We run the central workshops of a regional transport authority, and buy by open tender for ourselves and partner depots. We need a battery-driven flat transfer cart, without rails, to carry dies, castings and machine parts between halls.

1. Payload 10 t. A crane sets the load down, so the cart must stand 15 t for a moment.
2. The load's centre may lie up to 400 mm from the deck's middle in any direction. The cart must still start and turn from rest on dry concrete.
3. A flat deck with nothing above it, at least 3.6 x 1.8 m and at most 700 mm high.
4. At most 4.6 m long and 2.3 m wide overall, and able to turn round within a clear circle of 7 m.
5. Plain concrete floors, with slopes to 2 % and up to 15 mm of unevenness under any wheel. At least 50 mm of ground clearance. It crosses open yards in rain.
6. Speed between 12 and 20 m/min. The operator walks beside it with a radio or plug-in remote.
7. 48 V, 5 kW of traction power in total, and 3 hours of laden running. It charges overnight from our 48 V DC, 40 A chargers, whose plug has two poles and two pilot contacts. Battery ventilation to EN 62485 or equivalent.
8. It must detect obstacles ahead in both directions of travel, and no single fault may defeat the emergency stop.
9. If it fails under load, one person must be able to free its brakes from outside, without tools.
10. At most 5 t empty, and liftable by our cranes. We have no pits, so batteries must come out from above.
11. Bearings and seals in published standard sizes, since spares are also tendered.
12. About 120 carts a year. We expect a middle-priced machine: sound, but without luxury.

**Design reasoning**

**What the load asks of the wheels**

I allow 4.2 t for the cart, so 14.2 t rolls: 139 kN. At 3 % rolling resistance plus the 2 % slope, that takes 7.0 kN, or 7.0 x 0.175 / 2 = 610 N m at each of two driven wheels of 350 mm. Turning from rest is harder, because the loaded wheels at the other end must swing round first. The off-centre load decides whether the lighter driven wheel grips at all.

**Turning within 7 m**

| Layout | At the brief's limits | Verdict |
|---|---|---|
| Steered axle, 45° lock, 2.55 m wheelbase | Outer corner sweeps √(3.55² + 3.0²) = 4.65 m: a 9.3 m circle | Too wide |
| Four fixed wheels, skid steering | Dragging 69 kN sideways at 0.6 x 2.55 m takes 106 kN m; the drives give 17.1 kN x 1.5 m = 26 | Won't turn |
| Drives amidships, casters at both ends | 4.5 m circle, but a dip leaves the drives hanging unless they are sprung | Costly |
| Two drives near one end, two casters near the other | Corner sweeps √(1.0² + 3.0²) = 3.16 m: a 6.3 m circle | Chosen |

The drive axle stands 1000 mm from the deck's middle and the caster swivels 1550 mm the other way. A difference in wheel speed steers.

**Keeping the lighter wheel on the floor**

Four wheels on a rigid frame would rely on the frame's own twist to follow the floor. So the casters hang on a beam that rocks 2° each way on a lengthwise pin, about 20 mm at each swivel.

A free beam passes no roll moment. With 10 t set 346 mm aside and 200 mm toward the casters, the drive axle carries 70.4 kN, and its lighter wheel would have 70.4 / 2 - 98.1 x 0.346 / 1.5 = 12.6 kN. I estimate that starting the turn needs 14 kN there at a friction of 0.6. I therefore put a 12 kN nitrogen spring on each arm, touching 820 mm from the pin. The beam then resists 12 x 0.82 = 9.8 kN m before it moves, and the wheel carries 19.1 kN.

Each caster has two wheels side by side that can turn at different speeds, so they roll round instead of scrubbing. The trail is 200 mm. With 76.4 kN on the beam and both casters swung to the same side, one carries up to (76.4 x 0.77 + 9.8) / 1.14 = 60 kN. That puts 60 x 0.2 = 12 kN m on its slewing ring, against 33 static.

The trail also tips the beam on its pin. With 76.4 kN on the casters, the loaded bronze bush takes 38.2 + 76.4 x 0.2 / 0.282 = 92 kN, or about 21 MPa over 62.5 mm of supported length.

**Drive units**

Two 2.5 kW motors at 1500 rpm drive through 110.7:1 reducers, which gives 14.9 m/min.

| At each wheel | Needed, N m | Available, N m |
|---|---|---|
| Laden, up 2 % | 610 | 1400 rated (motor 16 x 110.7 x 0.94 = 1665; reducer 1500) |
| Turn from rest, load 400 mm toward the casters | about 1650, estimated, to be tested | 3000 for seconds, the reducer's peak |
| Hold on 2 % | 244 | 30 x 110.7 = 3320 from the brake |

A hollow-shaft reducer hangs on the axle, and its torque arm ends in a rubber bush, so it carries no vehicle weight. Each wheel runs between two spherical roller bearings, which tolerate a welded seat that is slightly out of line. The outer bearing locates the axle and the inner one floats. With 64 kN on one wheel, the 80 mm seat sees 64 x 0.301 / 4 = 4.8 kN m, or about 115 MPa through the keyway. A sideways skid at 0.6 adds 38 x 0.175 / 2 = 3.3 kN m, which makes about 195 MPa, against a yield of 650 for quenched and tempered 42CrMo4. But the axle turns under load, so fatigue at the press fit and keyway governs, and must be worked out before release.

**A frame that goes on no machine**

Two 300 x 150 x 10 hollow sections run under a 10 mm deck. With 15 t between the axles they bend by 147 x 2.55 / 4 = 94 kN m, about 75 MPa. Set 400 mm aside, it puts 85 % on one beam: about 128 MPa. Five cross beams, ribs and full skirts complete the frame.

Machining a 4 m weldment would need a large mill. Instead, seats are tapped with a magnetic drill through a jig, pre-milled shear blocks are welded against a gauge, and the pivot bosses are welded on one mandrel. Of the large weldments, only the rocking beam and the forks go on a machine after welding.

| Pieces | Material | Process and what it asks |
|---|---|---|
| Deck, skirts, ribs, seats | S235, mostly 10 to 25 mm; middle deck, hatches and ledges S355 | Laser; deck in three plates and each skirt in two, to suit the table |
| Main and cross beams | S355 hollow section | Sawn, drilled |
| Rocking beam | S355, with belly and spring seats of S235 | Laser, bent, welded; ring seats milled, boss bored and faced |
| Drive wheel cores; caster cores | Cast steel; cast iron | Sand cast with 3° draft and 10 mm fillets, then turned |
| Bearing housings | Ductile iron | Sand cast with 1.5° draft, then milled |
| Drive axles, pivot pin | 42CrMo4 | Turned, ground |
| Covers, sleeves | C45 | Turned |
| Cabinet | DC01, mostly 2 mm | Laser, bent, welded |

At 240 to 480 castings a year, patterns pay. The other pieces need little tooling beyond jigs and gauges.

**Energy under the deck**

Lithium cells would be lighter, but mass is not short and the price matters, so I take 24 sealed lead-acid cells of 2 V and 330 Ah: 15.8 kWh. They stand in two trays under flush hatches. Each ledge opening is 704 x 472 mm over a block of cells 690 x 457, so every cell lifts straight out. Six 25 mm holes through each main beam vent a bay with 59 cm², against the 44 required.

**Cables and the stop chain**

35 mm² cables run from the battery through a welded conduit to the cabinet at the drive end. The right-hand conduit carries the signals from the far end. Leads enter the cabinet through glands in its back. Those to the hinged control panel have a loop of slack.

Two monitored relays in series feed the contactor and both brakes. One stop channel is switched in its plus lead and the other in its return, so either alone cuts the drives and drops the brakes.

**Bought parts**

Motors, reducers, brakes, bearings, pivot bushes, slewing rings, gas springs, press-on polyurethane tyres, cells, switchgear and radio handsets are bought.

**Assembly and service**

The frame is welded upside down on its deck, then painted. Drive units are built on the bench and bolted up from below. The rocking beam follows with its casters, then the cabinet, fittings, trays and cells. The screws that hold the casters to the beam go in from below, so a caster comes off with the beam in place. Four side trunnions take the slings.

**Check against the brief**

| Need | Verdict |
|---|---|
| 10 t, 15 t for a moment | Met in the main beams: 128 MPa against a yield of 355. 15 t wholly on one hatch is to be tested, and until then such loads go on bearers. The hatch's ribs see 222 MPa and the ledge under it about 260, too much for S235 with its yield of 235. Ledges, hatches with their ribs and the middle deck, whose edge takes the ledge's bending, are therefore of S355, which leaves 355 / 260 = 1.37 in the ledge, though the stress beside its notches for the clamp bars has yet to be calculated. Toward the cross beams the lever grows from 45.5 to 66.5 mm and the deck alone would see 260 x 66.5 / 45.5 = 380 MPa, so the ledges are welded to those beams too and share it: about 190 MPa in each. The tail joints are to be tested, and wheels, axles and rocking beam still need their sums at 15 t |
| Load 400 mm off centre | Met on a level floor by calculation; swing torque to be tested |
| The same on an uneven floor | Missed. The beam follows 15 mm, but when it rocks against the load the lighter wheel can fall to about 5 kN. The load must then stand up to 140 mm nearer the middle line, or the turn must begin while rolling, as on a wet floor. Even without springs the wheel has only 12.6 of the 14 kN, so I ask the buyer: are these limits acceptable? |
| Deck | Met: 4.0 x 2.0 m, 600 mm high |
| Overall size, turning | Met: 4.13 x 2.08 m, 6.3 m circle. The bumpers may reach 300 mm past the deck at each end: 4.6 m, and a circle of 2 x √(1.0² + 3.3²) = 6.9 m |
| Slopes to 2 % | Met when driving and holding; turning from rest there is to be tested |
| Ground clearance | Met: 65 mm under the reducers, less a little tread squash |
| Speed, remotes | Met: 14.9 m/min. A radio receiver and a pendant socket are fitted. A radio handset with four hold-to-run buttons and a stop button comes with each cart; a pendant is still to be chosen |
| 48 V, 5 kW | Met |
| 3 hours | Met by calculation: 1.7 kW at the wheels, at 65 % efficiency, takes 8 of 15.8 kWh; to be tested |
| Overnight charge | 330 / 40 = 8.3 h plus the final taper; to be tested. The inlet has two poles and two pilot contacts, but the buyer must name the plug's make so that they mate |
| Ventilation | Met: 59 cm² a bay against 44, and 96 cm² out through the skirts for both |
| Rain | Hatches and cabinet are sealed, but the battery bays are open below for air; to be tested |
| Obstacles | Missed: one sensor at the middle of each end doesn't cover the corners, where someone could be struck. Still to be worked out is a pressure-sensitive bumper across the full width of each end. It must act on both stop channels, give way over the stopping distance, to be measured, clear the floor by 50 mm, and leave cabinet and charging inlet within reach and sensors and lamps uncovered |
| Emergency stop | Missed: by the circuit, either channel alone stops the cart, but both act on one contactor. If it welds, brakes of 30 N m face motors that peak at 32. A second contactor in series, or a safe-off input on each controller, must be added, and the stop tested, before release |
| Brake release | A locking pull handle on each side needs no tools; the force to pull it is to be tested. The cart must be chocked or hitched first |
| Mass, lifting | Mass met by estimate: about 4.2 t. Lifting isn't shown: trunnions, their welds and the skirts round them must be calculated with only two of the four carrying, then proof-loaded |
| Batteries from above | Met |
| Standard spares | Met for wheel bearings, seals and the two pivot bushes. These are flanged ones to ISO 4379, 70 x 85 x 70, since any other size would need a drawing. Missed for the two slewing rings: the buyer must say whether spares may be tendered to a drawing |
| Middle price | Not costed; I need quotes for the bought parts and weldments before release |

The weld between the rocking beam's belly and its caster pads limits that beam's life. I estimate 600,000 caster swings at 35 kN, still to be tested.

The model below has no bumpers yet, and no second means of cutting the drives. I won't release it before both are in.

design.py (build123d, millimetres) builds the pieces and their assembly, and ends with product, the parts list, where each made piece names the folder of its shop programs. Its other words: bodies: what moves as one, the first standing still; joins: how the copies of a body hold; joints: a tree, each at 0 in the pose drawn; stops: copies that meet at the end of a range; couples: gears, screws, belts and cables; followers: pushed along until they touch; rolls: how it runs on the floor; cables: drawn only; order: each copy with the way it comes from, and how far; show: about six seconds of the product at work; along: threaded on before the wire is fixed; carries: the load of its use; yearly: how many are made in a year; spec: the ratings, loads, sizes and flows of such a product; drives: what moves each axis; tools: tool points with their payload. Part 1 of 5:

FILE: design.py
"""Battery trackless transfer cart, 10 t: two driven wheels at the cabinet end, two twin-wheel casters on a sprung rocking beam at the other."""

import math
from functools import cache

from build123d import *


# ---------------------------------------------------------------- body
LENGTH, WIDTH, HEIGHT = 4000, 2000, 600
PLATE, HEAVY, SLAB = 10, 20, 25
PROUD = 5  # the deck's edge over the skirts
SKIRT_Z = 140
UNDER = HEIGHT - PLATE
SIDE, END = WIDTH / 2 - PROUD, LENGTH / 2 - PROUD
IN_X, IN_Y = SIDE - PLATE, END - PLATE
# The butt welds of deck and skirts are bevelled first and dressed flush; their edges are drawn square
SEAMS = (-500, 1000)  # the deck is three plates, to suit the laser's table
HATCH_W, HATCH_L, HATCH_GAP, HATCH_R = 760, 560, 1.5, 10
HATCH_SCREWS = [(x, y) for x in (-300, 300) for y in (-255, 255)]
HATCH_RIB, HATCH_RIB_X, EYE_THREAD = (460, 50), (-230, -70, 70, 230), 10
LEDGE, LEDGE_OPENING = (830, 605), (704, 472)  # the ledge's ends meet the cross beams' rounded corners, and are welded to them
HATCH_GROOVE, HATCH_STRIP, GROOVE_IN = (8, 3.5), (6, 5), 7  # width and height of groove and sponge seal, and how far in from the edge they lie
VENT_W, VENT_H, VENT_Z = 60, 80, 465
TRUNNION_Y, TRUNNION_Z, TRUNNION_D, TRUNNION_HEAD, TRUNNION_OUT = 1520, 515, 50, 80, 45
TRUNNION_PAD = 120

# ---------------------------------------------------------------- axes
WHEEL_D, WHEEL_W, TRACK = 350, 180, 1500
# The drive axle stands well in from its end, so that the wheels that steer and brake carry the larger share.
AXLE_Z, DRIVE_Y = WHEEL_D / 2, -1000
CASTER_X, CASTER_Y, PIVOT_Z, ROCK = 570, 1550, 345, 2
# Crowned twin wheels and a long trail let the drives swing the loaded casters round from rest.
TRAIL, CASTER_W, TREAD_CROWN = 200, 100, 1000

# ---------------------------------------------------------------- frame
BEAM_W, MAIN_H, CROSS_H, BEAM_WALL, BEAM_R = 150, 300, 200, 10, 20  # hollow sections to EN 10219
MAIN_X, MAIN_FROM, MAIN_TO = 565, -1805, 1140
BAY_X, MAIN_OUT, MAIN_Z, CROSS_Z = MAIN_X - BEAM_W / 2, MAIN_X + BEAM_W / 2, UNDER - MAIN_H, UNDER - CROSS_H
BATTERY_Y, BATTERY_PITCH = (-85, 665), 750
# Charging gas leaves each bay at its top through both main beams (59 cm2), and the cart through the skirts' vents (48 cm2 each); EN 62485 asks 44 a bay.
BREATHERS, BREATHER_D, BREATHER_PITCH, BREATHER_Z = 6, 25, 45, 555
TORQUE_Y = -1540
CROSS_Y = (TORQUE_Y, DRIVE_Y, *(BATTERY_Y[0] + (k - 0.5) * BATTERY_PITCH for k in range(3)))
HANG_X, HANG_Y = (-280, 0, 280), 35  # tapped holes under each cross beam
WHEEL_RIBS = 260  # from the drive axle to the rib on either side
RIB_Y = [DRIVE_Y - WHEEL_RIBS, DRIVE_Y + WHEEL_RIBS, -480, *(-225 + 355 * k for k in range(4))]
WELD_PLAY = 0.4  # of a boss in its plate
DECK_RIB_X = 280
SNIPE, RIB_HOLE, RIB_HOLE_Z, BULKHEAD_LAP, DRAIN = 25, 100, 510, 15, 25
GUSSET_H, FLANGE_X, HAND_HOLE = 160, 595, 110
SEAT_X, SEAT_WINDOW, SEAT_LAP = 500, (210, 330), 15
SEAT_FROM, SEAT_TO, SEAT_Z = RIB_Y[0] - SEAT_LAP, RIB_Y[1] + SEAT_LAP, MAIN_Z - SLAB
SHEAR_BLOCK, SHEAR_LAND, SHEAR_LEAD, FOOT_PLAY, TAP_ROOM = (40, 25), 12, 6, 0.4, 22
LUG_T, LUG_W, LUG_R, LUG_SLOT = 12, 110, 35, 8
FITTING_PLAY = 0.1  # left between welded cheeks, once washers or shims have packed out what welding leaves
GIRDER_GAP, GIRDER_H, GIRDER_BELLY = 360, 190, (400, 90, 110)  # belly: from x, to x, depth under the pin
GIRDER_Y = [CASTER_Y + s * (GIRDER_GAP + SLAB) / 2 for s in (-1, 1)]
LUG_BOSS_D, LUG_BOSS_L = 150, 50
CONDUIT_D, CONDUIT_WALL, CONDUIT_L, CONDUIT_Y, CONDUIT_Z = 50, 4, 1060, (-1540, -320), 355
CONDUIT_X = BAY_X - CONDUIT_D / 2
TAIL_D, TAIL_WALL, TAIL_L, TAIL_X = 25, 2.5, 460, 100  # conduit over the rocking beam
LOOP_T, LOOP_W, LOOP_HOLE, LOOP_OFF = 6, 40, 26, 25  # welded eyes that the cables are tied to, and how far off the plate these run
# Each brake's release handle is gripped from outside, flush with the deck's edge just below the skirt, outside every wheel's track and midway between the axles.
RELEASE_AT, RELEASE_BRACKET = (945, 300, 110), (50, PLATE)
SHEATH_TURN, SHEATH_LOOP_X, SHEATH_LEAD = (245, -800), 550, 110  # its pull cable: turn behind the reducer, loop under the main beam, run into the handle

# ---------------------------------------------------------------- drive unit; u runs outward from the wheel's middle
CORE_D, RIM_BORE, WEB_T, CORE_DRAFT, CORE_FILLET = 290, 246, 30, 3, 10
BAND_D, BAND_GRIP = 310, 0.1  # steel band of the press-on tyres, drawn as stretched on the core; as sold its bore is 0.4 under the core
DRIVE_HUB, CASTER_HUB, TREAD_EDGE = 140, 150, 6
WHEEL_SEAT, COLLAR_D, SEAL_LAND, OUTPUT_SEAT, NUT_THREAD = 80, 95, 85, 60, 65
ROLLER = (70, 125, 31)  # spherical roller bearing 22214
SEAL = (SEAL_LAND, 110, 12)  # lip seal to DIN 3760
M6_FIT, SLIP, PRESS = 0.02, 0.05, 0.08  # on the shaft's diameter
N7_FIT = 0.02  # off the bore that grips a wheel bearing's turning outer ring
HOUSING_U, HOUSING_W, HOUSING_D, HOUSING_LIP, HOUSING_SHOULDER = 110, 70, 176, 4, 24
FOOT_L, FOOT_T, FOOT_BOLTS, SPOT_D, SPOT_DEPTH, HOUSING_DRAFT = 320, 33, 250, 42, 3, 1.5
CENTRE_H = SEAT_Z - AXLE_Z
COVER_D, COVER_T, COVER_PCD, FLOAT, COVER_PLAY = 170, 14, 150, 2, 0.2
BEARING_U, COVER_U = HOUSING_U + HOUSING_SHOULDER, HOUSING_U + HOUSING_W
NUT_U = BEARING_U + ROLLER[2]
AXLE_NUT = (NUT_THREAD, 85, 15)  # self-locking nut KMK 13
WHEEL_KEY, OUTPUT_KEY = (22, 14, 140, 9), (18, 11, 125, 7)  # DIN 6885: width, height, length, depth in the shaft
KEY_DEPTHS = 0.4  # air over a key
REDUCER_U, REDUCER_T, REDUCER_H, REDUCER_WALL, OUTPUT_PROUD = -430, 150, 220, 16, 10
STAGES = ((3, 62, 14, 20, 50), (2, 70, 14, 74, 30), (1.5, 80, 16, 108, 22))  # module, wheel's and pinion's teeth, place, width
SHAFT_X = [sum(m * (a + b) / 2 for m, a, b, *_ in STAGES[:k]) for k in range(4)]
SHAFT_D = (80, 35, 25, 20)
TORQUE_BUSH, ARM_T = (16.2, 50, 50), 40
OUTPUT_U = REDUCER_U + REDUCER_T + OUTPUT_PROUD
REDUCER_X = TRACK / 2 + REDUCER_U + REDUCER_T / 2
END_WASHER = (22, 80, 12)
MOTOR_FLANGE, MOTOR_FLANGE_T, MOTOR_PCD, MOTOR_SPIGOT, MOTOR_D, MOTOR_L, MOTOR_SHAFT, MOTOR_TAIL = 180, 14, 200, 114.3, 170, 185, 28, 20
MOTOR_BOX = (90, 135)  # terminal box: distance from the flange, reach from the axis
BRAKE_D, BRAKE_L, BRAKE_PCD, ENCODER_D, ENCODER_L, ENCODER_PCD = 150, 55, 132, 58, 32, 72
LEVER_PIVOT, LEVER_L, RELEASE_STROKE = (83, 0, -40), 110, 19  # the brake's hand release, and the pull that lifts it

# ---------------------------------------------------------------- casters and rocking beam
BALL = (60, 110, 22)  # bearing 6212
SLEW, SLEW_STEP, SLEW_PCD, SLEW_SCREWS, SLEW_SINK = (170, 330, 60), 10, (202, 298), 12, 13  # slewing ring; screws of its inner and outer ring
BALL_RECESS, SPACER_D, SPACER_L, CHEEK_TOP, CHEEK_R, AXLE_HEAD = 4, 74, 15, 170, 60, (80, 10)
FORK_SHIM = (BALL[0] + 0.1, 75, 2)  # a pack of shims to DIN 988 on each side, made up to suit the welded fork
TWIN_PITCH = CASTER_W - 2 * BALL_RECESS + SPACER_L
WHEEL_STACK = 2 * TWIN_PITCH + SPACER_L
FORK_GAP = WHEEL_STACK + 2 * FORK_SHIM[2] + FITTING_PLAY
CROWN_D, CROWN_BORE, CROWN_Z, CROWN_T, REGISTER, CROWN_SEAT = 330, 60, 360, 24, 4, (244, 1)
JIG_HOLES, PAD_JIG_HOLES = [(0, -140), (0, 140)], [(-80, 0), (80, 0)]  # locate crown and pad for welding and for finishing
PAD_W, PAD_IN, PAD_OUT = 346, 190, 310  # inward and outward from the swivel
PAD_SEAT, SPIGOT_PLAY = (240, 2), 0.2  # the slewing ring's seat in the pad: inner diameter and depth
SLEW_Z = CROWN_Z + CROWN_T
PAD_Z = SLEW_Z + SLEW[2] - PAD_SEAT[1]
ROCKER_WEB, ROCKER_IN, ROCKER_L, ROCKER_TOP = 12, 140, 1420, 543
ROCKER_W = ROCKER_IN + 2 * (ROCKER_WEB + PLATE)
TOE_H, TOE_R = 35, 25  # each web runs out in a toe that passes under the striker bar, and carries the spring's end of the pad
# Belly and pads make one unbroken tension flange under the webs: the belly butts on each pad's bevelled edge, is welded through from both sides, and the toes are ground.
BELLY_T, BELLY_DEPTH, BELLY_SLOPE, BELLY_R = 15, 85, 35, 24  # depth of the webs under the pin
# A gas spring of 12 kN stands at full length on each end, so that the beam gives way only to over 9.8 kN m; an uneven floor still rocks it under the empty cart.
GAS_SPRING, SPRING_ROD, SPRING_STROKE, SPRING_SCREWS = (63, 108), 36, 32, [(-10, 0), (10, 0)]  # to ISO 11901
# The face of its hard, greased striker lies in a plane through the pin, and the spring is square to it at half stroke: the rod pushes straight and doesn't skid.
STRIKE_R, STRIKE_ANGLE = 820, 13  # from the pin to where the rod touches
SPRING_LEAN = STRIKE_ANGLE - ROCK / 2
STRIKER, STRIKER_BOLTS, STRIKER_BAR = (60, 130, 12), [(0, -45), (0, 45)], (100, GIRDER_GAP)
SPRING_SEAT, SPRING_NOTCH, WEDGE_L, WEDGE_Y = (100, 140), (80, 105), 90, 55  # the seat hangs on two wedges under a notch in the pad
SPRING_SHIM = (75, 21, 5)  # side, slot and height of the slotted shims, made up until the rod just touches
PIN_D, PIN_L, PIN_PLAY, PIN_GREASE = 70, 500, 0.2, 100
BOSS_D, BOSS_BORE, BUSH_D, BUSH_L, BUSH_FLANGE, END_PLAY = 110, 75, 85, 70, (95, 7.5), 1  # flanged bushes to ISO 4379
BOSS_L = GIRDER_GAP - END_PLAY - 2 * BUSH_FLANGE[1]
KEEPER, KEEPER_FLAT, KEEPER_TAP, KEEPER_BOLTS = (120, 40), 25, 20, [(-38, -45), (38, -45)]  # axle holder after DIN 15058
STOP_PAD = (200, GIRDER_GAP)  # bridges both girders over each end of the beam

# ---------------------------------------------------------------- battery
CELL, CELL_GAP, CELL_COLUMNS, CELL_ROWS, POLE_X, POLE_H = (171, 151, 330), 2, 4, 3, 45, 20  # 2 V 330 Ah
CELL_DX, CELL_DY = CELL[0] + CELL_GAP, CELL[1] + CELL_GAP
TRAY_T, TRAY_R, TRAY_Z = 5, 5, 150
TRAY_W, TRAY_L = CELL_COLUMNS * CELL_DX + CELL_GAP, CELL_ROWS * CELL_DY + CELL_GAP
TRAY_BOLT_Y = BATTERY_PITCH / 2 - HANG_Y
CELL_TOP = TRAY_Z + TRAY_T + CELL[2]
LINK_W, LINK_T, LINK_PITCHES, FUSE_L = 25, 3, (CELL_DX - 2 * POLE_X, CELL_DY), 60
CLAMP_BAR, CLAMP_FOAM, CLAMP_SET = (524, 40, 10), 6, 4  # the bar's foam pad, free and squeezed
SLEEVE_L, SLEEVE_T = 476, 1.5  # insulates the bar where the links cross it
CLAMP_Z = CELL_TOP + CLAMP_SET + SLEEVE_T
TIE_Y, TIE_D, TIE_H, TIE_TAP = 250, 16, CLAMP_Z - CROSS_Z, 15

# ---------------------------------------------------------------- cabinet; places on an end plate are (across, height)
SHEET, SHEET_R = 2, 2
CABINET_W, CABINET_H, CABINET_Z, BORDER, RECESS, CUTOUT_GAP = 800, 320, 277, 24, 1, 2
CABINET_D = 250
LEAF_GAP = 3
LEAF_W, LEAF_H = (CABINET_W - 2 * BORDER - 3 * LEAF_GAP) / 2, CABINET_H - 2 * BORDER - 2 * LEAF_GAP
LEAF_X = (LEAF_W + LEAF_GAP) / 2
LEAF_D, HINGE_D, HINGE_IN, HINGE_BACK = 26, 8, 14, 16
HINGE_X = LEAF_X + LEAF_W / 2 - HINGE_IN
HINGE_HOLE, HINGE_LUG, HINGE_GAP = 8.4, (50, 2 * (HINGE_BACK - SHEET), 3), 1.8
FOAM, FOAM_SET, BACK_FOAM, BACK_SET = 12, 8.5, 3, 2  # gaskets, free and squeezed
SEALING_RIM, SEALING_X, GASKET_W = (324, 248), 173, 14  # the closed rim in each leaf that presses on its gasket
WINDOWS, WINDOW_H = ((-322, -36), (22, 322)), 226
STUD_SPACER = (14, 3.5, LEAF_D + FOAM_SET - SHEET)  # tube: diameter, wall, length
PANEL_STUDS, STUD_L = [(-27, CABINET_Z + s * 80) for s in (-1, 1)], 45
STUD_HOLE, STUD_WASHER = 9, (5.3, 15, 2)  # the hole has room for the studs' swing and the hinge's sag
HANGER_T, HANGER_L, HANGER_Z, HANGER_DEPTHS, HANGER_RISE = 6, 150, 165, (65, 135), 80
BACK_SCREWS = [(x, s * (CABINET_H - BORDER) / 2) for x in range(-360, 361, 120) for s in (-1, 1)]
BACK_SCREWS += [(s * (CABINET_W - BORDER) / 2, z) for s in (-1, 1) for z in (-50, 50)]
BACK_DEPTH = RECESS + CABINET_D + BACK_SET
ISOLATOR, KEY_SWITCH, STOP_BUTTON, PENDANT, GAUGE = (-275, 306), (-187, 306), (-99, 306), (-231, 243), (-143, 243)
ISOLATOR_KNOB, ISOLATOR_SCREWS, STOP_KNOB, KEY_BEZEL, PENDANT_CAP, GAUGE_BEZEL = 58, 48, 40, 30, 32, 58
ISOLATOR_STROKE, STOP_STROKE, KEY_TURN = 8, 4, 90
PANEL_HOLE, GAUGE_HOLE = 22, 52  # IEC 60947-5-1 and the 2 inch gauge
LATCH, LATCH_SIZE, LATCH_DROP, LATCH_SCREW = (38, 305), (30, 90, 8), 29, 56
# The backplate lies flat on the cabinet's back; each controller is screwed through both, on thermal paste, to a heat sink in the open air.
BACKPLATE, BACKPLATE_Z, BACKPLATE_SCREWS = (740, 200, 5), 246, [(x, z) for x in (-358, 358) for z in (158, 334)]
SINK, SINK_BASE, SINK_FINS, SINK_TAP = (200, 180, 50), 14, (17, 3), 11  # fins: number and thickness
BOARD_POST_H, EAR_T = 12, 4
BACKPLATE_DEPTH = BACK_DEPTH - BACKPLATE[2]
GLAND_Z = 372
POWER_GLANDS = {"plus": -335, "minus": -285, "left motor": -230, "charger": -170, "right motor": 230}
SIGNAL_GLANDS = {"left brake": -115, "left encoder": -55, "right encoder": 55, "right brake": 115, "front sensor": 150, "beacon": 185, "rear sensor": 290,
                 "right lamp": 320, "left lamp": 350}
ANTENNA_X = 0
# Devices on the backplate: place, body (width, height, depth) and screw holes.
CONTROLLER_X, CONTROLLER_Z, CONTROLLER, CONTROLLER_HOLES = 230, 232, (104, 160, 50), [(x, y) for x in (-60, 60) for y in (-70, 70)]
CONTACTOR_XZ, CONTACTOR, CONTACTOR_HOLES = (-112, 272), (60, 70, 66), [(0, -43), (0, 43)]
RESISTOR_XZ, RESISTOR, RESISTOR_HOLES = (-153, 272), (16, 50, 16), [(0, -31), (0, 31)]
BUS_XZ, BUS, BUS_HOLES = [(-335, 245), (-35, 275)], (28, 84, 24), [(0, -50), (0, 50)]  # plus, minus
CONVERTER_XZ, CONVERTER, CONVERTER_HOLES = (-85, 182), (100, 60, 36), [(-58, 0), (58, 0)]
RECEIVER_XZ, RECEIVER, RECEIVER_HOLES = (335, 245), (52, 116, 42), [(0, -66), (0, 66)]
STRIP_XZ, STRIP, STRIP_HOLES = (72, 316), (96, 44, 46), [(-58, 0), (58, 0)]  # on a 35 mm rail to EN 60715
BOARD_XZ, BOARD = (72, 220), (160, 120, 1.6)
BOARD_HOLES = [(u * x, v * y) for x, y in ((75, 55), (23, 39)) for u in (-1, 1) for v in (-1, 1)]
BOARD_PLUGS = {  # keyed plug-in screw terminals: place on the board and number of poles
    "supply": (-62, 50, 2), "key": (-50, 50, 2), "stop": (-34, 50, 4), "contactor": (-6, 50, 4), "left brake": (14, 50, 4), "right brake": (33, 50, 4),
    "beacon": (50, 50, 2), "left lamp": (63, 42, 2), "right lamp": (73, 32, 2),
    "left drive": (-66, -36, 6), "pendant": (-52, -50, 9), "radio": (-17, -50, 8), "charger": (7, -50, 2), "front sensor": (21, -50, 3),
    "rear sensor": (36, -50, 3), "right drive": (57, -50, 6)}

# ---------------------------------------------------------------- fittings on the end plates
HOOD_W, HOOD_H, HOOD_D, HOOD_SPAN, HOOD_TOP = 72, 62, 70, 108, (577, 540)  # top: cabinet end, plain end
HOOD_SCREWS = [(x, y) for x in (-46, 46) for y in (-15, -53)]
SENSOR, SENSOR_DROP, SENSOR_OFF = (18, 50, 50), 43, 10
SENSOR_HOLES, BRACKET_H, BRACKET_FOOT, BRACKET_SCREWS = [(-15, 22), (15, 50)], 44, 21, [(22, -14), (22, 14)]
GROMMET_D = 14
BEACON, BEZEL, BEZEL_WINDOW, BEZEL_T, BEZEL_SCREWS, BEACON_LENS = (736, 400), 118, 90, 3, 102, 70
BEACON_D = 34
INLET, INLET_WINDOW = (-522, 318), (40, 80)
INLET_D, INLET_BRACKET, INLET_SCREWS, INLET_PILOTS = 60, (45, 56, 8), [(28, -15), (28, 15)], [(0, -32), (0, 32)]
LAMP_X, LAMP_Z, LAMP_LENS, LAMP_SCREWS = 770, 365, (50, 84, 36), 100

# ---------------------------------------------------------------- standard parts
PITCH = {3: 0.5, 4: 0.7, 5: 0.8, 6: 1, 8: 1.25, 10: 1.5, 12: 1.75, 16: 2, 20: 2.5}
CLEAR = {3: 3.4, 4: 4.5, 5: 5.5, 6: 6.6, 8: 9, 10: 11, 12: 13.5, 16: 17.5, 20: 22}
HEXAGON = {5: (8, 3.5, 4.7), 6: (10, 4, 5.2), 8: (13, 5.3, 6.8), 10: (16, 6.4, 8.4), 12: (18, 7.5, 10.8), 16: (24, 10, 14.8),
           20: (30, 12.5, 18)}  # across flats, head, nut
SOCKET = {3: (5.5, 2.5), 4: (7, 3), 5: (8.5, 4), 6: (10, 5), 8: (13, 6), 12: (18, 10)}  # head, key
PAN = {3: (5.6, 2.4), 4: (8, 3.1), 5: (9.5, 3.7), 6: (12, 4.6)}
CLINCH = {5: (8.7, 2, 6.4), 6: (11, 4, 8.7)}  # body, height, shank
STANDOFF = {3: 4.2}
COUNTERSINK = 22.4  # ISO 10642 M10
RUBBER_GRIP = 0.8  # oversize of grommets, bushes and covers that are pushed on
WASHERS = {5: (5.3, 10, 2), 6: (6.4, 12, 1.6), 8: (8.4, 16, 1.6), 10: (10.5, 20, 2), 16: (17, 30, 3), 20: (21, 37, 3)}

X, Y, Z = Vector(1, 0, 0), Vector(0, 1, 0), Vector(0, 0, 1)
SIDES = (-1, 1)
ON = (Align.CENTER, Align.CENTER, Align.MIN)
BELOW = (Align.CENTER, Align.CENTER, Align.MAX)
HANGING = (Align.MIN, Align.MAX)
CUT = Mode.SUBTRACT


# ================================================================ sketches that many pieces share
def broken(outline):
    """The corners (radius, z) of a turned outline, which is given as (diameter, z) or (diameter, z, chamfer)."""
    corners = [Vector(c[0] / 2, c[1]) for c in outline]
    points = []
    for k, (corner, given) in enumerate(zip(corners, outline)):
        beside = (corners[k - 1], corners[(k + 1) % len(corners)])
        points += [corner + (b - corner).normalized() * given[2] for b in beside] if len(given) > 2 else [corner]
    return [(p.X, p.Y) for p in points]


def half_section(outline):
    with BuildSketch(Plane.XZ) as section:
        with BuildLine():
            Polyline(*broken(outline), close=True)
        make_face()
    return section.sketch


def ring(bore, outside, length, chamfer=0.5):
    return [(bore, 0, chamfer), (outside, 0, chamfer), (outside, length, chamfer), (bore, length, chamfer)]


def outline_of(*corners):
    with BuildSketch() as shape:
        with BuildLine():
            Polyline(*corners, close=True)
        make_face()
    return shape.sketch


def mirrored(half):
    return [*half, *((-x, y) for x, y in reversed(half))]


def bent_strip(line, thickness, radius, plane=Plane.XZ):
    """The section of bent sheet about its middle line."""
    with BuildSketch(plane) as strip:
        with BuildLine():
            FilletPolyline(*line, radius=radius + thickness / 2)
        trace(line_width=thickness)
    return strip.sketch


def channel(width, depth):
    """The middle line of a U of cabinet sheet, from its outside sizes."""
    return mirrored([((SHEET - width) / 2, depth), ((SHEET - width) / 2, SHEET / 2)])


def bolt_circle(d, count=4, start=45):
    return [(d / 2 * math.cos(a), d / 2 * math.sin(a)) for a in (math.radians(start + 360 * k / count) for k in range(count))]


def holes(places, d):
    """Holes in the sketch that is open."""
    with Locations(*places):
        Circle(d / 2, mode=CUT)


def tapped(places, d, depth):
    """Blind tapped holes that run down from their places, drilled three pitches deeper."""
    with Locations(*places):
        Cylinder(d / 2, depth, align=BELOW, mode=CUT)
        Cylinder((d - PITCH[d]) / 2, depth + 3 * PITCH[d], align=BELOW, mode=CUT)


def shifted(places, by):
    return [(x + by[0], y + by[1]) for x, y in places]


def place(x, y, z, up=Z, along=None):
    return Location(Plane((x, y, z), x_dir=along or (Y if abs(up.X) > 0.5 else X), z_dir=up))


# ================================================================ deck and skirts
@cache
def make_front_deck():
    with BuildPart() as deck:
        with BuildSketch():
            Rectangle(WIDTH, SEAMS[0] + LENGTH / 2)
        extrude(amount=PLATE)
    return deck.part


@cache
def make_middle_deck():
    with BuildPart() as deck:
        with BuildSketch():
            Rectangle(WIDTH, SEAMS[1] - SEAMS[0])
            with Locations(*[(0, y - sum(SEAMS) / 2) for y in BATTERY_Y]):
                RectangleRounded(HATCH_W + 2 * HATCH_GAP, HATCH_L + 2 * HATCH_GAP, HATCH_R + HATCH_GAP, mode=CUT)
        extrude(amount=PLATE)
    return deck.part


@cache
def make_rear_deck():
    with BuildPart() as deck:
        with BuildSketch():
            Rectangle(WIDTH, LENGTH / 2 - SEAMS[1])
        extrude(amount=PLATE)
    return deck.part


GROOVE_LINE = (HATCH_W - 2 * GROOVE_IN, HATCH_L - 2 * GROOVE_IN, HATCH_R)


def seal_track(width):
    """A band along the middle line of the hatch's groove."""
    wide, long, radius = GROOVE_LINE
    with BuildSketch() as track:
        RectangleRounded(wide + width, long + width, radius + width / 2)
        RectangleRounded(wide - width, long - width, radius - width / 2, mode=CUT)
    return track.sketch


@cache
def make_hatch():
    """It bears on its ledge, steel on steel, and the seal in its groove keeps the weather off the cells."""
    with BuildPart() as hatch:
        with BuildSketch():
            RectangleRounded(HATCH_W, HATCH_L, HATCH_R)
            holes([(0, 0)], EYE_THREAD)  # takes a lifting eye, and is plugged in use
        extrude(amount=PLATE)
        extrude(seal_track(HATCH_GROOVE[0]), amount=HATCH_GROOVE[1], mode=CUT)
        with Locations(*[(x, y, PLATE) for x, y in HATCH_SCREWS]):
            CounterSinkHole(CLEAR[10] / 2, COUNTERSINK / 2, counter_sink_angle=90)
    return hatch.part


@cache
def make_hatch_seal():
    with BuildPart() as seal:
        extrude(seal_track(HATCH_STRIP[0]), amount=-HATCH_STRIP[1])
    return seal.part


@cache
def make_hatch_rib():
    with BuildPart() as rib:
        with BuildSketch() as shape:
            Rectangle(*HATCH_RIB, align=(Align.CENTER, Align.MAX))
            chamfer(shape.vertices().group_by(Axis.Y)[0], SNIPE)
        extrude(amount=PLATE)
    return rib.part


@cache
def make_hatch_ledge():
    """Welded tight all round. Once the links are off, both clamp bars and every cell lift straight out through it."""
    with BuildPart() as ledge:
        with BuildSketch():
            RectangleRounded(*LEDGE, HATCH_R)
            RectangleRounded(*LEDGE_OPENING, HATCH_R, mode=CUT)
            with GridLocations(2 * CELL_DX, 0, 2, 1):
                RectangleRounded(CLAMP_BAR[1] + PLATE, CLAMP_BAR[0] + 6, PLATE / 2, mode=CUT)
            holes(HATCH_SCREWS, 10)
        extrude(amount=PLATE)
    return ledge.part


@cache
def make_side_skirt():
    """Half a side, butt welded to the other half amidships to suit the laser's table"""
    with BuildPart() as skirt:
        with BuildSketch():
            Rectangle(IN_Y, UNDER - SKIRT_Z, align=HANGING)
            with Locations((0, VENT_Z - UNDER)):
                RectangleRounded(VENT_W, VENT_H, 5, mode=CUT)
            holes([(TRUNNION_Y, TRUNNION_Z - UNDER)], TRUNNION_D + WELD_PLAY)
        extrude(amount=PLATE)
    return skirt.part


def sensor_taps(top):
    return shifted(HOOD_SCREWS, (0, top)) + shifted(BRACKET_SCREWS, (0, top - SENSOR_DROP))


BEZEL_HOLES = [(x * BEZEL_SCREWS / 2, y * BEZEL_SCREWS / 2) for x in SIDES for y in SIDES]
LAMP_HOLES = [(0, s * LAMP_SCREWS / 2) for s in SIDES]
LAMPS = [(s * LAMP_X, LAMP_Z) for s in SIDES]
FRONT_TAPS = sensor_taps(HOOD_TOP[0]) + shifted(BEZEL_HOLES, BEACON)
REAR_TAPS = sensor_taps(HOOD_TOP[1]) + [hole for lamp in LAMPS for hole in shifted(LAMP_HOLES, lamp)]


@cache
def make_front_plate():
    with BuildPart() as plate:
        with BuildSketch():
            with Locations((0, (UNDER + SKIRT_Z) / 2)):
                Rectangle(2 * SIDE, UNDER - SKIRT_Z)
            with Locations((0, CABINET_Z)):
                Rectangle(CABINET_W + 2 * CUTOUT_GAP, CABINET_H + 2 * CUTOUT_GAP, mode=CUT)
            with Locations(INLET):
                Rectangle(*INLET_WINDOW, mode=CUT)
            with Locations(BEACON):
                RectangleRounded(BEZEL_WINDOW + 1, BEZEL_WINDOW + 1, 6, mode=CUT)
            holes([(0, HOOD_TOP[0] - SENSOR_DROP)], GROMMET_D)
            holes(FRONT_TAPS, 4)
        extrude(amount=PLATE)
    return plate.part


@cache
def make_rear_plate():
    with BuildPart() as plate:
        with BuildSketch():
            with Locations((0, (UNDER + SKIRT_Z) / 2)):
                Rectangle(2 * SIDE, UNDER - SKIRT_Z)
            holes([(0, HOOD_TOP[1] - SENSOR_DROP), *LAMPS], GROMMET_D)
            holes(REAR_TAPS, 4)
        extrude(amount=PLATE)
    return plate.part


TRUNNION = [(0, -3 * PLATE), (TRUNNION_D, -3 * PLATE, 1), (TRUNNION_D, 0), (TRUNNION_D + 10, 0), (TRUNNION_D + 10, TRUNNION_OUT - 12),
            (TRUNNION_HEAD, TRUNNION_OUT - 12, 2), (TRUNNION_HEAD, TRUNNION_OUT, 3), (0, TRUNNION_OUT)]


@cache
def make_trunnion():
    with BuildPart() as trunnion:
        revolve(half_section(TRUNNION), Axis.Z)
    return trunnion.part


@cache
def make_trunnion_pad():
    with BuildPart() as pad:
        with BuildSketch():
            RectangleRounded(TRUNNION_PAD, TRUNNION_PAD - 2 * PLATE, 15)
            holes([(0, 0)], TRUNNION_D + WELD_PLAY)
        extrude(amount=PLATE)
    return pad.part


# ================================================================ frame
HOUSING_MID = HOUSING_U + HOUSING_W / 2
SEAT_TAPS = [(u * HOUSING_MID, s * FOOT_BOLTS / 2) for u in SIDES for s in SIDES]
BEAM_HOLES = [(u * (TRACK / 2 - HOUSING_MID - MAIN_X), -MAIN_H / 2, DRIVE_Y + s * FOOT_BOLTS / 2 - MAIN_FROM) for u in SIDES for s in SIDES]
BREATHER_HOLES = [(BREATHER_Z - UNDER + MAIN_H / 2, y - MAIN_FROM + (k - (BREATHERS - 1) / 2) * BREATHER_PITCH) for y in BATTERY_Y for k in range(BREATHERS)]


@cache
def make_main_beam():
    """The tap for the inner housing's bolts runs out in its holes; one beam serves either side."""
    with BuildPart() as beam:
        with BuildSketch():
            RectangleRounded(BEAM_W, MAIN_H, BEAM_R)
            RectangleRounded(BEAM_W - 2 * BEAM_WALL, MAIN_H - 2 * BEAM_WALL, BEAM_R - BEAM_WALL, mode=CUT)
        extrude(amount=MAIN_TO - MAIN_FROM)
        with Locations(*[place(*at, -Y) for at in BEAM_HOLES]):
            Cylinder(TAP_ROOM / 2, BEAM_WALL, align=BELOW, mode=CUT)
        with Locations(*[place(0, y, z, X) for y, z in BREATHER_HOLES]):
            Cylinder(BREATHER_D / 2, BEAM_W, mode=CUT)
    return beam.part


CROSS_TAPS = [(s * HANG_Y, -CROSS_H / 2, x) for s in SIDES for x in HANG_X]


@cache
def make_cross_beam():
    with BuildPart() as beam:
        with BuildSketch():
            RectangleRounded(BEAM_W, CROSS_H, BEAM_R)
            RectangleRounded(BEAM_W - 2 * BEAM_WALL, CROSS_H - 2 * BEAM_WALL, BEAM_R - BEAM_WALL, mode=CUT)
        extrude(amount=BAY_X, both=True)
        with Locations(*[place(*at, -Y) for at in CROSS_TAPS]):
            Cylinder(10 / 2, BEAM_WALL, align=BELOW, mode=CUT)
    return beam.part


@cache
def make_rib():
    with BuildPart() as rib:
        with BuildSketch() as shape:
            Rectangle(IN_X - MAIN_OUT, MAIN_H, align=HANGING)
            chamfer(shape.vertices().group_by(Axis.Y)[-1], SNIPE)
            holes([((IN_X - MAIN_OUT) / 2, RIB_HOLE_Z - UNDER)], RIB_HOLE)
        extrude(amount=PLATE)
    return rib.part


@cache
def make_bulkhead():
    """Closes a main beam's end and ties it to the skirt; the hole vents the beam."""
    with BuildPart() as bulkhead:
        with BuildSketch() as shape:
            Rectangle(IN_X - BAY_X + BULKHEAD_LAP, MAIN_H, align=HANGING)
            chamfer(shape.vertices().group_by(Axis.Y)[-1].sort_by(Axis.X)[-1], SNIPE)
            holes([(BULKHEAD_LAP + BEAM_W / 2, 2 * DRAIN - MAIN_H)], DRAIN)
        extrude(amount=HEAVY)
    return bulkhead.part


def gusset(length, height, thickness):
    with BuildPart() as plate:
        with BuildSketch() as shape:
            Rectangle(length, height, align=HANGING)
            chamfer(shape.vertices().group_by(Axis.Y)[-1], SNIPE)
        extrude(amount=thickness)
    return plate.part


@cache
def make_front_gusset():
    return gusset(IN_Y + MAIN_FROM - HEAVY, GUSSET_H, HEAVY)


@cache
def make_tail_gusset():
    return gusset(GIRDER_Y[0] - SLAB / 2 - MAIN_TO - HEAVY, GUSSET_H, HEAVY)


@cache
def make_rear_gusset():
    return gusset(IN_Y - GIRDER_Y[1] - SLAB / 2, GUSSET_H, HEAVY)


@cache
def make_deck_rib():
    return gusset(CROSS_Y[1] - CROSS_Y[0] - BEAM_W, CROSS_H - BEAM_R, HEAVY)


@cache
def make_nose_rib():
    return gusset(IN_Y + CROSS_Y[0] - BEAM_W / 2, GUSSET_H - SNIPE, HEAVY)


@cache
def make_girder_tie():
    return gusset(GIRDER_Y[0] - SLAB / 2 - CROSS_Y[-1] - BEAM_W / 2, GUSSET_H, HEAVY)


@cache
def make_seat_gusset():
    return gusset(2 * WHEEL_RIBS - PLATE, MAIN_H, HEAVY)


@cache
def make_side_flange():
    """Closes the ribs between main beam and skirt into a box."""
    with BuildPart() as flange:
        with BuildSketch():
            Rectangle(MAIN_TO + HEAVY - SEAT_TO, IN_X - FLANGE_X, align=(Align.MIN, Align.CENTER))
            holes([((a + b) / 2 - SEAT_TO, 0) for a, b in zip(RIB_Y[1:], [*RIB_Y[2:], MAIN_TO])], HAND_HOLE)
        extrude(amount=PLATE)
    return flange.part


@cache
def make_drive_seat():
    with BuildPart() as seat:
        with BuildSketch():
            with Locations((SEAT_X - TRACK / 2, 0)):
                Rectangle(IN_X - SEAT_X, SEAT_TO - SEAT_FROM, align=(Align.MIN, Align.CENTER))
            RectangleRounded(*SEAT_WINDOW, 13, mode=CUT)
            holes(SEAT_TAPS, 20)
        extrude(amount=SLAB)
    return seat.part


def shear_outline(stock=0):
    """A land that takes the housing's foot, and below it a ramp that leads the foot in."""
    long, high = SHEAR_BLOCK
    return outline_of((-stock, 0), (-stock, stock * (high - SHEAR_LAND) / SHEAR_LEAD - SHEAR_LAND), (SHEAR_LEAD, -high), (long, -high), (long, 0))


@cache
def make_shear_block():
    with BuildPart() as block:
        extrude(shear_outline(), amount=HEAVY, dir=Z)
    return block.part


@cache
def make_torque_lug():
    with BuildPart() as lug:
        with BuildSketch():
            add(outline_of(*mirrored([(LUG_R, 0), (LUG_W / 2, CROSS_Z - AXLE_Z)])))
            Circle(LUG_R)
            SlotCenterToCenter(LUG_SLOT, CLEAR[16], mode=CUT)
        extrude(amount=LUG_T)
    return lug.part


@cache
def make_release_bracket():
    with BuildPart() as bracket:
        with BuildSketch():
            Rectangle(RELEASE_BRACKET[0], MAIN_Z - PLATE - RELEASE_AT[2], align=(Align.CENTER, Align.MIN))
            Circle(RELEASE_BRACKET[0] / 2)
            holes([(0, 0)], PANEL_HOLE + 0.5)
        extrude(amount=RELEASE_BRACKET[1])
    return bracket.part


@cache
def make_pivot_girder():
    top, (start, flat, depth) = UNDER - PIVOT_Z, GIRDER_BELLY
    with BuildPart() as girder:
        with BuildSketch():
            add(outline_of(*mirrored([(flat, -depth), (start, top - GIRDER_H), (IN_X, top - GIRDER_H), (IN_X, top - SNIPE), (IN_X - SNIPE, top)])))
            holes([(0, 0)], LUG_BOSS_D + WELD_PLAY)
            with Locations((TAIL_X, top)):
                SlotCenterToCenter(TAIL_D, TAIL_D + 2, rotation=90, mode=CUT)
        extrude(amount=SLAB)
    return girder.part


LUG_BOSS = ring(PIN_D + 0.2, LUG_BOSS_D, LUG_BOSS_L, 1)


@cache
def make_lug_boss():
    with BuildPart() as boss:
        revolve(half_section(LUG_BOSS), Axis.Z)
        tapped([(x, y, LUG_BOSS_L) for x, y in KEEPER_BOLTS], 12, KEEPER_TAP)
    return boss.part


@cache
def make_stop_pad():
    with BuildPart() as pad:
        with BuildSketch():
            Rectangle(*STOP_PAD)
        extrude(amount=PLATE)
    return pad.part


@cache
def make_striker_bar():
    """Welded aslant between the girders."""
    with BuildPart() as bar:
        with BuildSketch():
            Rectangle(*STRIKER_BAR)
            holes(STRIKER_BOLTS, 10)
        extrude(amount=SLAB)
    return bar.part


@cache
def make_striker():
    with BuildPart() as striker:
        with BuildSketch():
            RectangleRounded(*STRIKER[:2], 5)
            holes(STRIKER_BOLTS, CLEAR[10])
        extrude(amount=STRIKER[2])
    return striker.part


def tube(d, wall, length):
    with BuildPart() as pipe:
        with BuildSketch():
            Circle(d / 2)
            Circle(d / 2 - wall, mode=CUT)
        extrude(amount=length)
    return pipe.part


@cache
def make_conduit():
    return tube(CONDUIT_D, CONDUIT_WALL, CONDUIT_L)


@cache
def make_tail_conduit():
    return tube(TAIL_D, TAIL_WALL, TAIL_L)


@cache
def make_cable_loop():
    with BuildPart() as loop:
        with BuildSketch() as shape:
            Rectangle(LOOP_W, LOOP_OFF + LOOP_W / 2, align=(Align.CENTER, Align.MIN))
            fillet(shape.vertices().group_by(Axis.Y)[-1], LOOP_W / 4)
            holes([(0, LOOP_OFF)], LOOP_HOLE)
        extrude(amount=LOOP_T)
    return loop.part


HANGER_HOLES = [(RECESS + depth - PLATE, CABINET_Z + s * HANGER_RISE - UNDER) for depth in HANGER_DEPTHS for s in SIDES]


@cache
def make_cabinet_hanger():
    with BuildPart() as hanger:
        with BuildSketch() as shape:
            Rectangle(HANGER_L, UNDER - HANGER_Z, align=HANGING)
            chamfer(shape.vertices().group_by(Axis.Y)[-1].sort_by(Axis.X)[0], SNIPE)
            holes(HANGER_HOLES, CLEAR[6] + 1)
        extrude(amount=HANGER_T)
    return hanger.part


@cache
def make_inlet_bracket():
    with BuildPart() as bracket:
        with BuildSketch():
            Rectangle(*INLET_BRACKET[:2], align=(Align.MIN, Align.CENTER))
            holes(INLET_SCREWS, 6)
        extrude(amount=INLET_BRACKET[2])
    return bracket.part


# ================================================================ wheels
def wheel_pocket(hub, width):
    """The section of the cast pocket on one side of a wheel's web, with its draft and fillets."""
    lean = (width - WEB_T / 2) * math.tan(math.radians(CORE_DRAFT))
    with BuildSketch(Plane.XZ) as pocket:
        add(outline_of((hub / 2 + lean / 2, WEB_T / 2), (RIM_BORE / 2 - lean / 2, WEB_T / 2), (RIM_BORE / 2 + lean / 2, width), (hub / 2 - lean / 2, width)))
        fillet(pocket.vertices().group_by(Axis.Y)[0], CORE_FILLET)
    return pocket.sketch


HALF_W, TWIN_HALF = WHEEL_W / 2, CASTER_W / 2
BALL_U = TWIN_HALF - BALL_RECESS - BALL[2]
DRIVE_CORE = [(WHEEL_SEAT, -HALF_W, 1), (CORE_D, -HALF_W, 1.5), (CORE_D, HALF_W, 1.5), (WHEEL_SEAT, HALF_W, 1)]
BALL_SEAT = BALL[1] - N7_FIT
CASTER_CORE = [(BALL_SEAT, -TWIN_HALF, 1), (CORE_D, -TWIN_HALF, 1.5), (CORE_D, TWIN_HALF, 1.5), (BALL_SEAT, TWIN_HALF, 1), (BALL_SEAT, BALL_U),
               (BALL[1] - 10, BALL_U), (BALL[1] - 10, -BALL_U), (BALL_SEAT, -BALL_U)]


@cache
def make_drive_core():
    with BuildPart() as core:
        revolve(half_section(DRIVE_CORE), Axis.Z)
        revolve(wheel_pocket(DRIVE_HUB, WHEEL_W), Axis.Z, mode=CUT)
        revolve(wheel_pocket(DRIVE_HUB, WHEEL_W).mirror(Plane.XY), Axis.Z, mode=CUT)
        Box(key_roof(WHEEL_SEAT, WHEEL_KEY), WHEEL_KEY[0], WHEEL_W, align=(Align.MIN, Align.CENTER, Align.CENTER), mode=CUT)
    return core.part


@cache
def make_caster_core():
    with BuildPart() as core:
        revolve(half_section(CASTER_CORE), Axis.Z)
        revolve(wheel_pocket(CASTER_HUB, CASTER_W), Axis.Z, mode=CUT)
        revolve(wheel_pocket(CASTER_HUB, CASTER_W).mirror(Plane.XY), Axis.Z, mode=CUT)
    return core.part


@cache
def make_tyre_band(width):
    with BuildPart() as band:
        revolve(half_section([(CORE_D - BAND_GRIP, -width / 2, 1.5), (BAND_D, -width / 2), (BAND_D, width / 2), (CORE_D - BAND_GRIP, width / 2, 1.5)]), Axis.Z)
    return band.part


@cache
def make_tread():
    with BuildPart() as tread:
        with BuildSketch(Plane.XZ) as section:
            with Locations((BAND_D / 2, 0)):
                Rectangle((WHEEL_D - BAND_D) / 2, WHEEL_W, align=(Align.MIN, Align.CENTER))
            fillet(section.vertices().group_by(Axis.X)[-1], TREAD_EDGE)
        revolve(axis=Axis.Z)
    return tread.part


@cache
def make_caster_tread():
    with BuildPart() as tread:
        with BuildSketch(Plane.XZ) as section:
            with Locations((BAND_D / 2, 0)):
                Rectangle(WHEEL_D - BAND_D, CASTER_W, align=(Align.MIN, Align.CENTER))
            with Locations((WHEEL_D / 2 - TREAD_CROWN, 0)):
                Circle(TREAD_CROWN, mode=Mode.INTERSECT)
            fillet(section.vertices().group_by(Axis.X)[1], TREAD_EDGE)
        revolve(axis=Axis.Z)
    return tread.part


# ================================================================ drive unit
def key_roof(shaft, key):
    """From the axis to the floor of the hub's keyway."""
    return shaft / 2 - key[3] + key[1] + KEY_DEPTHS


AXLE_END, AXLE_TIP, RELIEF, CENTRE_HOLE = REDUCER_U, NUT_U + AXLE_NUT[2] + 2, 4, 6
OUTPUT_KEY_U = REDUCER_U + REDUCER_T / 2
DRIVE_AXLE = [
    (0, AXLE_END), (OUTPUT_SEAT - SLIP, AXLE_END, 1), (OUTPUT_SEAT - SLIP, OUTPUT_U + 2),
    (ROLLER[0] - 0.1, OUTPUT_U + 2, 1), (ROLLER[0] - 0.1, -NUT_U - FLOAT - 1),
    (ROLLER[0] + M6_FIT, -NUT_U - FLOAT), (ROLLER[0] + M6_FIT, -BEARING_U - FLOAT),
    (SEAL_LAND, -BEARING_U - FLOAT, 1), (SEAL_LAND, -HALF_W - 12), (COLLAR_D, -HALF_W - 12, 1), (COLLAR_D, -HALF_W, 1),
    (WHEEL_SEAT + PRESS, -HALF_W), (WHEEL_SEAT + PRESS, HALF_W - 2, 1),
    (ROLLER[0] + M6_FIT, HALF_W - 2), (ROLLER[0] + M6_FIT, NUT_U - 1, 1),
    (NUT_THREAD - 3, NUT_U - 1), (NUT_THREAD - 3, NUT_U - 1 + RELIEF), (NUT_THREAD, NUT_U - 1 + RELIEF), (NUT_THREAD, AXLE_TIP, 1.5),
    (2 * CENTRE_HOLE * math.tan(math.radians(30)), AXLE_TIP), (0, AXLE_TIP - CENTRE_HOLE)]
AXLE_KEYS = ((WHEEL_SEAT, WHEEL_KEY, 0), (OUTPUT_SEAT, OUTPUT_KEY, OUTPUT_KEY_U))
END_TAP = 35


@cache
def make_drive_axle():
    with BuildPart() as axle:
        revolve(half_section(DRIVE_AXLE), Axis.Z)
        for seat, (width, height, length, depth), u in AXLE_KEYS:
            with BuildSketch(Plane((seat / 2 - depth, 0, u), x_dir=Z, z_dir=X)):
                SlotOverall(length, width)
            extrude(amount=height, mode=CUT)
        tapped([place(0, 0, AXLE_END, -Z)], 20, END_TAP)
    return axle.part


OUTER_SLEEVE = [(ROLLER[0] + 0.1, 0, 0.5), (100, 0, 0.5), (100, 12, 0.5), (SEAL_LAND, 12), (SEAL_LAND, BEARING_U - HALF_W, 1), (ROLLER[0] + 0.1, BEARING_U - HALF_W, 0.5)]
INNER_SLEEVE = ring(ROLLER[0] + 0.1, SEAL_LAND, -NUT_U - FLOAT - OUTPUT_U, 1)

END_WASHER_RING = [(END_WASHER[0], -1.5, 0.5), (OUTPUT_SEAT - 0.2, -1.5, 0.5), (OUTPUT_SEAT - 0.2, 0), (END_WASHER[1], 0, 0.5), (*END_WASHER[1:], 1),
                   (END_WASHER[0], END_WASHER[2], 0.5)]


@cache
def make_outer_sleeve():
    with BuildPart() as sleeve:
        revolve(half_section(OUTER_SLEEVE), Axis.Z)
    return sleeve.part


@cache
def make_inner_sleeve():
    with BuildPart() as sleeve:
        revolve(half_section(INNER_SLEEVE), Axis.Z)
    return sleeve.part


@cache
def make_end_washer():
    with BuildPart() as washer:
        revolve(half_section(END_WASHER_RING), Axis.Z)
    return washer.part


LIP_D, GREASE_Z, GREASE_SPOT, COVER_TAP = SEAL_LAND + 5, HOUSING_SHOULDER + 16, 20, 20
HOUSING_BORE = [(0, 0), (LIP_D, 0), (LIP_D, HOUSING_LIP), (SEAL[1], HOUSING_LIP), (SEAL[1], HOUSING_SHOULDER), (ROLLER[1], HOUSING_SHOULDER),
                (ROLLER[1], HOUSING_W - 1), (ROLLER[1] + 2, HOUSING_W), (0, HOUSING_W)]


def housing_casting(stock=0):
    """The housing as cast, drafted both ways from its middle, with stock on the faces that are machined."""
    with BuildPart() as casting:
        with BuildSketch(Plane.XY.offset(HOUSING_W / 2)) as shape:
            Circle(HOUSING_D / 2)
            add(outline_of(*mirrored([(HOUSING_D / 2, 0), (HOUSING_D / 2, CENTRE_H - FOOT_T), (FOOT_L / 2 + 2 + stock, CENTRE_H - FOOT_T),
                                      (FOOT_L / 2 + 2 + stock, CENTRE_H + 2 + stock)])))
            fillet([v for v in shape.vertices() if abs(v.Y - CENTRE_H + FOOT_T) < 0.1 and abs(v.X) < FOOT_BOLTS / 2], 10)
        extrude(shape.sketch, amount=HOUSING_W / 2 + stock, both=True, taper=HOUSING_DRAFT)
    return casting.part


@cache
def make_bearing_housing():
    with BuildPart() as housing:
        add(housing_casting())
        with Locations((0, CENTRE_H, 0)):
            Box(FOOT_L, 2 * HOUSING_D, HOUSING_W, align=(Align.CENTER, Align.MAX, Align.MIN), mode=Mode.INTERSECT)
        revolve(half_section(HOUSING_BORE), Axis.Z, mode=CUT)
        tapped([(x, y, HOUSING_W) for x, y in bolt_circle(COVER_PCD)], 10, COVER_TAP)
        with Locations(*[place(s * FOOT_BOLTS / 2, CENTRE_H - FOOT_T, HOUSING_W / 2, -Y) for s in SIDES]):
            Cylinder(SPOT_D / 2, SPOT_DEPTH, align=BELOW, mode=CUT)
            Cylinder(CLEAR[20] / 2, FOOT_T, align=BELOW, mode=CUT)
        with Locations(place(0, -HOUSING_D / 2, GREASE_Z, -Y)):
            Cylinder(GREASE_SPOT / 2, SPOT_DEPTH, align=BELOW, mode=CUT)
            Cylinder(10 / 2, HOUSING_D / 4, align=BELOW, mode=CUT)
    return housing.part


SPIGOT_D, LOCATING_L = ROLLER[1] - 0.1, COVER_U - NUT_U
BLIND_COVER = [(0, COVER_T), (0, COVER_T / 2), (112, COVER_T / 2), (112, COVER_PLAY - LOCATING_L, 0.5), (SPIGOT_D, COVER_PLAY - LOCATING_L, 1), (SPIGOT_D, 0),
               (COVER_D, 0, 0.5), (COVER_D, COVER_T, 1)]
SEAL_COVER = [(LIP_D, COVER_T), (LIP_D, COVER_T - HOUSING_LIP), (SEAL[1], COVER_T - HOUSING_LIP), (SEAL[1], 2 * FLOAT - LOCATING_L, 1),
              (SPIGOT_D, 2 * FLOAT - LOCATING_L, 1), (SPIGOT_D, 0), (COVER_D, 0, 0.5), (COVER_D, COVER_T, 1)]


def cover(outline):
    with BuildPart() as lid:
        revolve(half_section(outline), Axis.Z)
        with Locations(*bolt_circle(COVER_PCD)):
            Hole(CLEAR[10] / 2)
    return lid.part


@cache
def make_blind_cover():
    return cover(BLIND_COVER)


@cache
def make_seal_cover():
    return cover(SEAL_COVER)


# ================================================================ rocking beam, about its pin
WEB_TOP, WEB_FOOT = ROCKER_TOP - PIVOT_Z, PAD_Z + SLAB - PIVOT_Z
SLOPE, BELLY_END, BELLY_RISE = math.radians(BELLY_SLOPE), CASTER_X - PAD_IN, WEB_FOOT + BELLY_DEPTH
BELLY_FLAT = BELLY_END - BELLY_RISE / math.tan(SLOPE)
BELLY_LINE = mirrored([(-BELLY_END - BELLY_T / 2 * math.sin(SLOPE), BELLY_T + BELLY_RISE - BELLY_T / 2 * math.cos(SLOPE)),
                       (-BELLY_FLAT - BELLY_T / 2 * math.tan(SLOPE / 2), BELLY_T / 2)])
INNER_SCREWS, OUTER_SCREWS = (bolt_circle(d, SLEW_SCREWS, 180 / SLEW_SCREWS) for d in SLEW_PCD)
ROD_DOME = 100
STRIKE = Rot(0, -STRIKE_ANGLE, 0) * Pos(STRIKE_R, 0, 0)
SPRING_FOOT = STRIKE * Pos(0, 0, -ROD_DOME) * Rot(0, STRIKE_ANGLE - SPRING_LEAN, 0) * Pos(0, 0, ROD_DOME - GAS_SPRING[1])
SEAT_TOP = (SPRING_FOOT * Pos(0, 0, -SPRING_SHIM[2])).position


@cache
def make_rocker_web():
    tip = CASTER_X + PAD_OUT - PLATE
    with BuildPart() as web:
        with BuildSketch() as shape:
            add(outline_of(*mirrored([(BELLY_FLAT, -BELLY_DEPTH), (BELLY_END, WEB_FOOT), (tip, WEB_FOOT), (tip, WEB_FOOT + PLATE),
                                      (ROCKER_L / 2, WEB_FOOT + TOE_H), (ROCKER_L / 2, WEB_TOP)])))
            fillet(shape.vertices().group_by(Axis.Y)[-2], TOE_R)
            fillet(shape.vertices().group_by(Axis.Y)[0], BELLY_R)
            holes([(0, 0)], BOSS_D + WELD_PLAY)
        extrude(amount=ROCKER_WEB)
    return web.part


@cache
def make_rocker_top():
    with BuildPart() as top:
        with BuildSketch():
            RectangleRounded(ROCKER_L + 2 * PLATE, ROCKER_W, 5)
        extrude(amount=ROCKER_WEB)
    return top.part


@cache
def make_rocker_belly():
    with BuildPart() as belly:
        extrude(bent_strip(BELLY_LINE, BELLY_T, BELLY_R), amount=ROCKER_W / 2, both=True)
    return belly.part


@cache
def make_rocker_cap():
    """One closes each end of the box, and one stands on each pad where the belly meets it, and holds the kink in the flange."""
    with BuildPart() as cap:
        with BuildSketch():
            Rectangle(ROCKER_IN, WEB_TOP - WEB_FOOT, align=(Align.CENTER, Align.MIN))
        extrude(amount=PLATE)
    return cap.part


def pad_outline():
    """It narrows to the belly's width at its inner end; the gas spring slides out through the notch in the other."""
    with BuildSketch() as shape:
        with Locations((-PAD_IN, 0)):
            Rectangle(PAD_IN + PAD_OUT, PAD_W, align=(Align.MIN, Align.CENTER))
        chamfer(shape.vertices().group_by(Axis.X)[0], (PAD_W - ROCKER_W) / 2)
        fillet(shape.vertices().group_by(Axis.X)[-1], 20)
        with Locations((PAD_OUT, 0)):
            SlotOverall(2 * SPRING_NOTCH[1], SPRING_NOTCH[0], mode=CUT)
    return shape.sketch
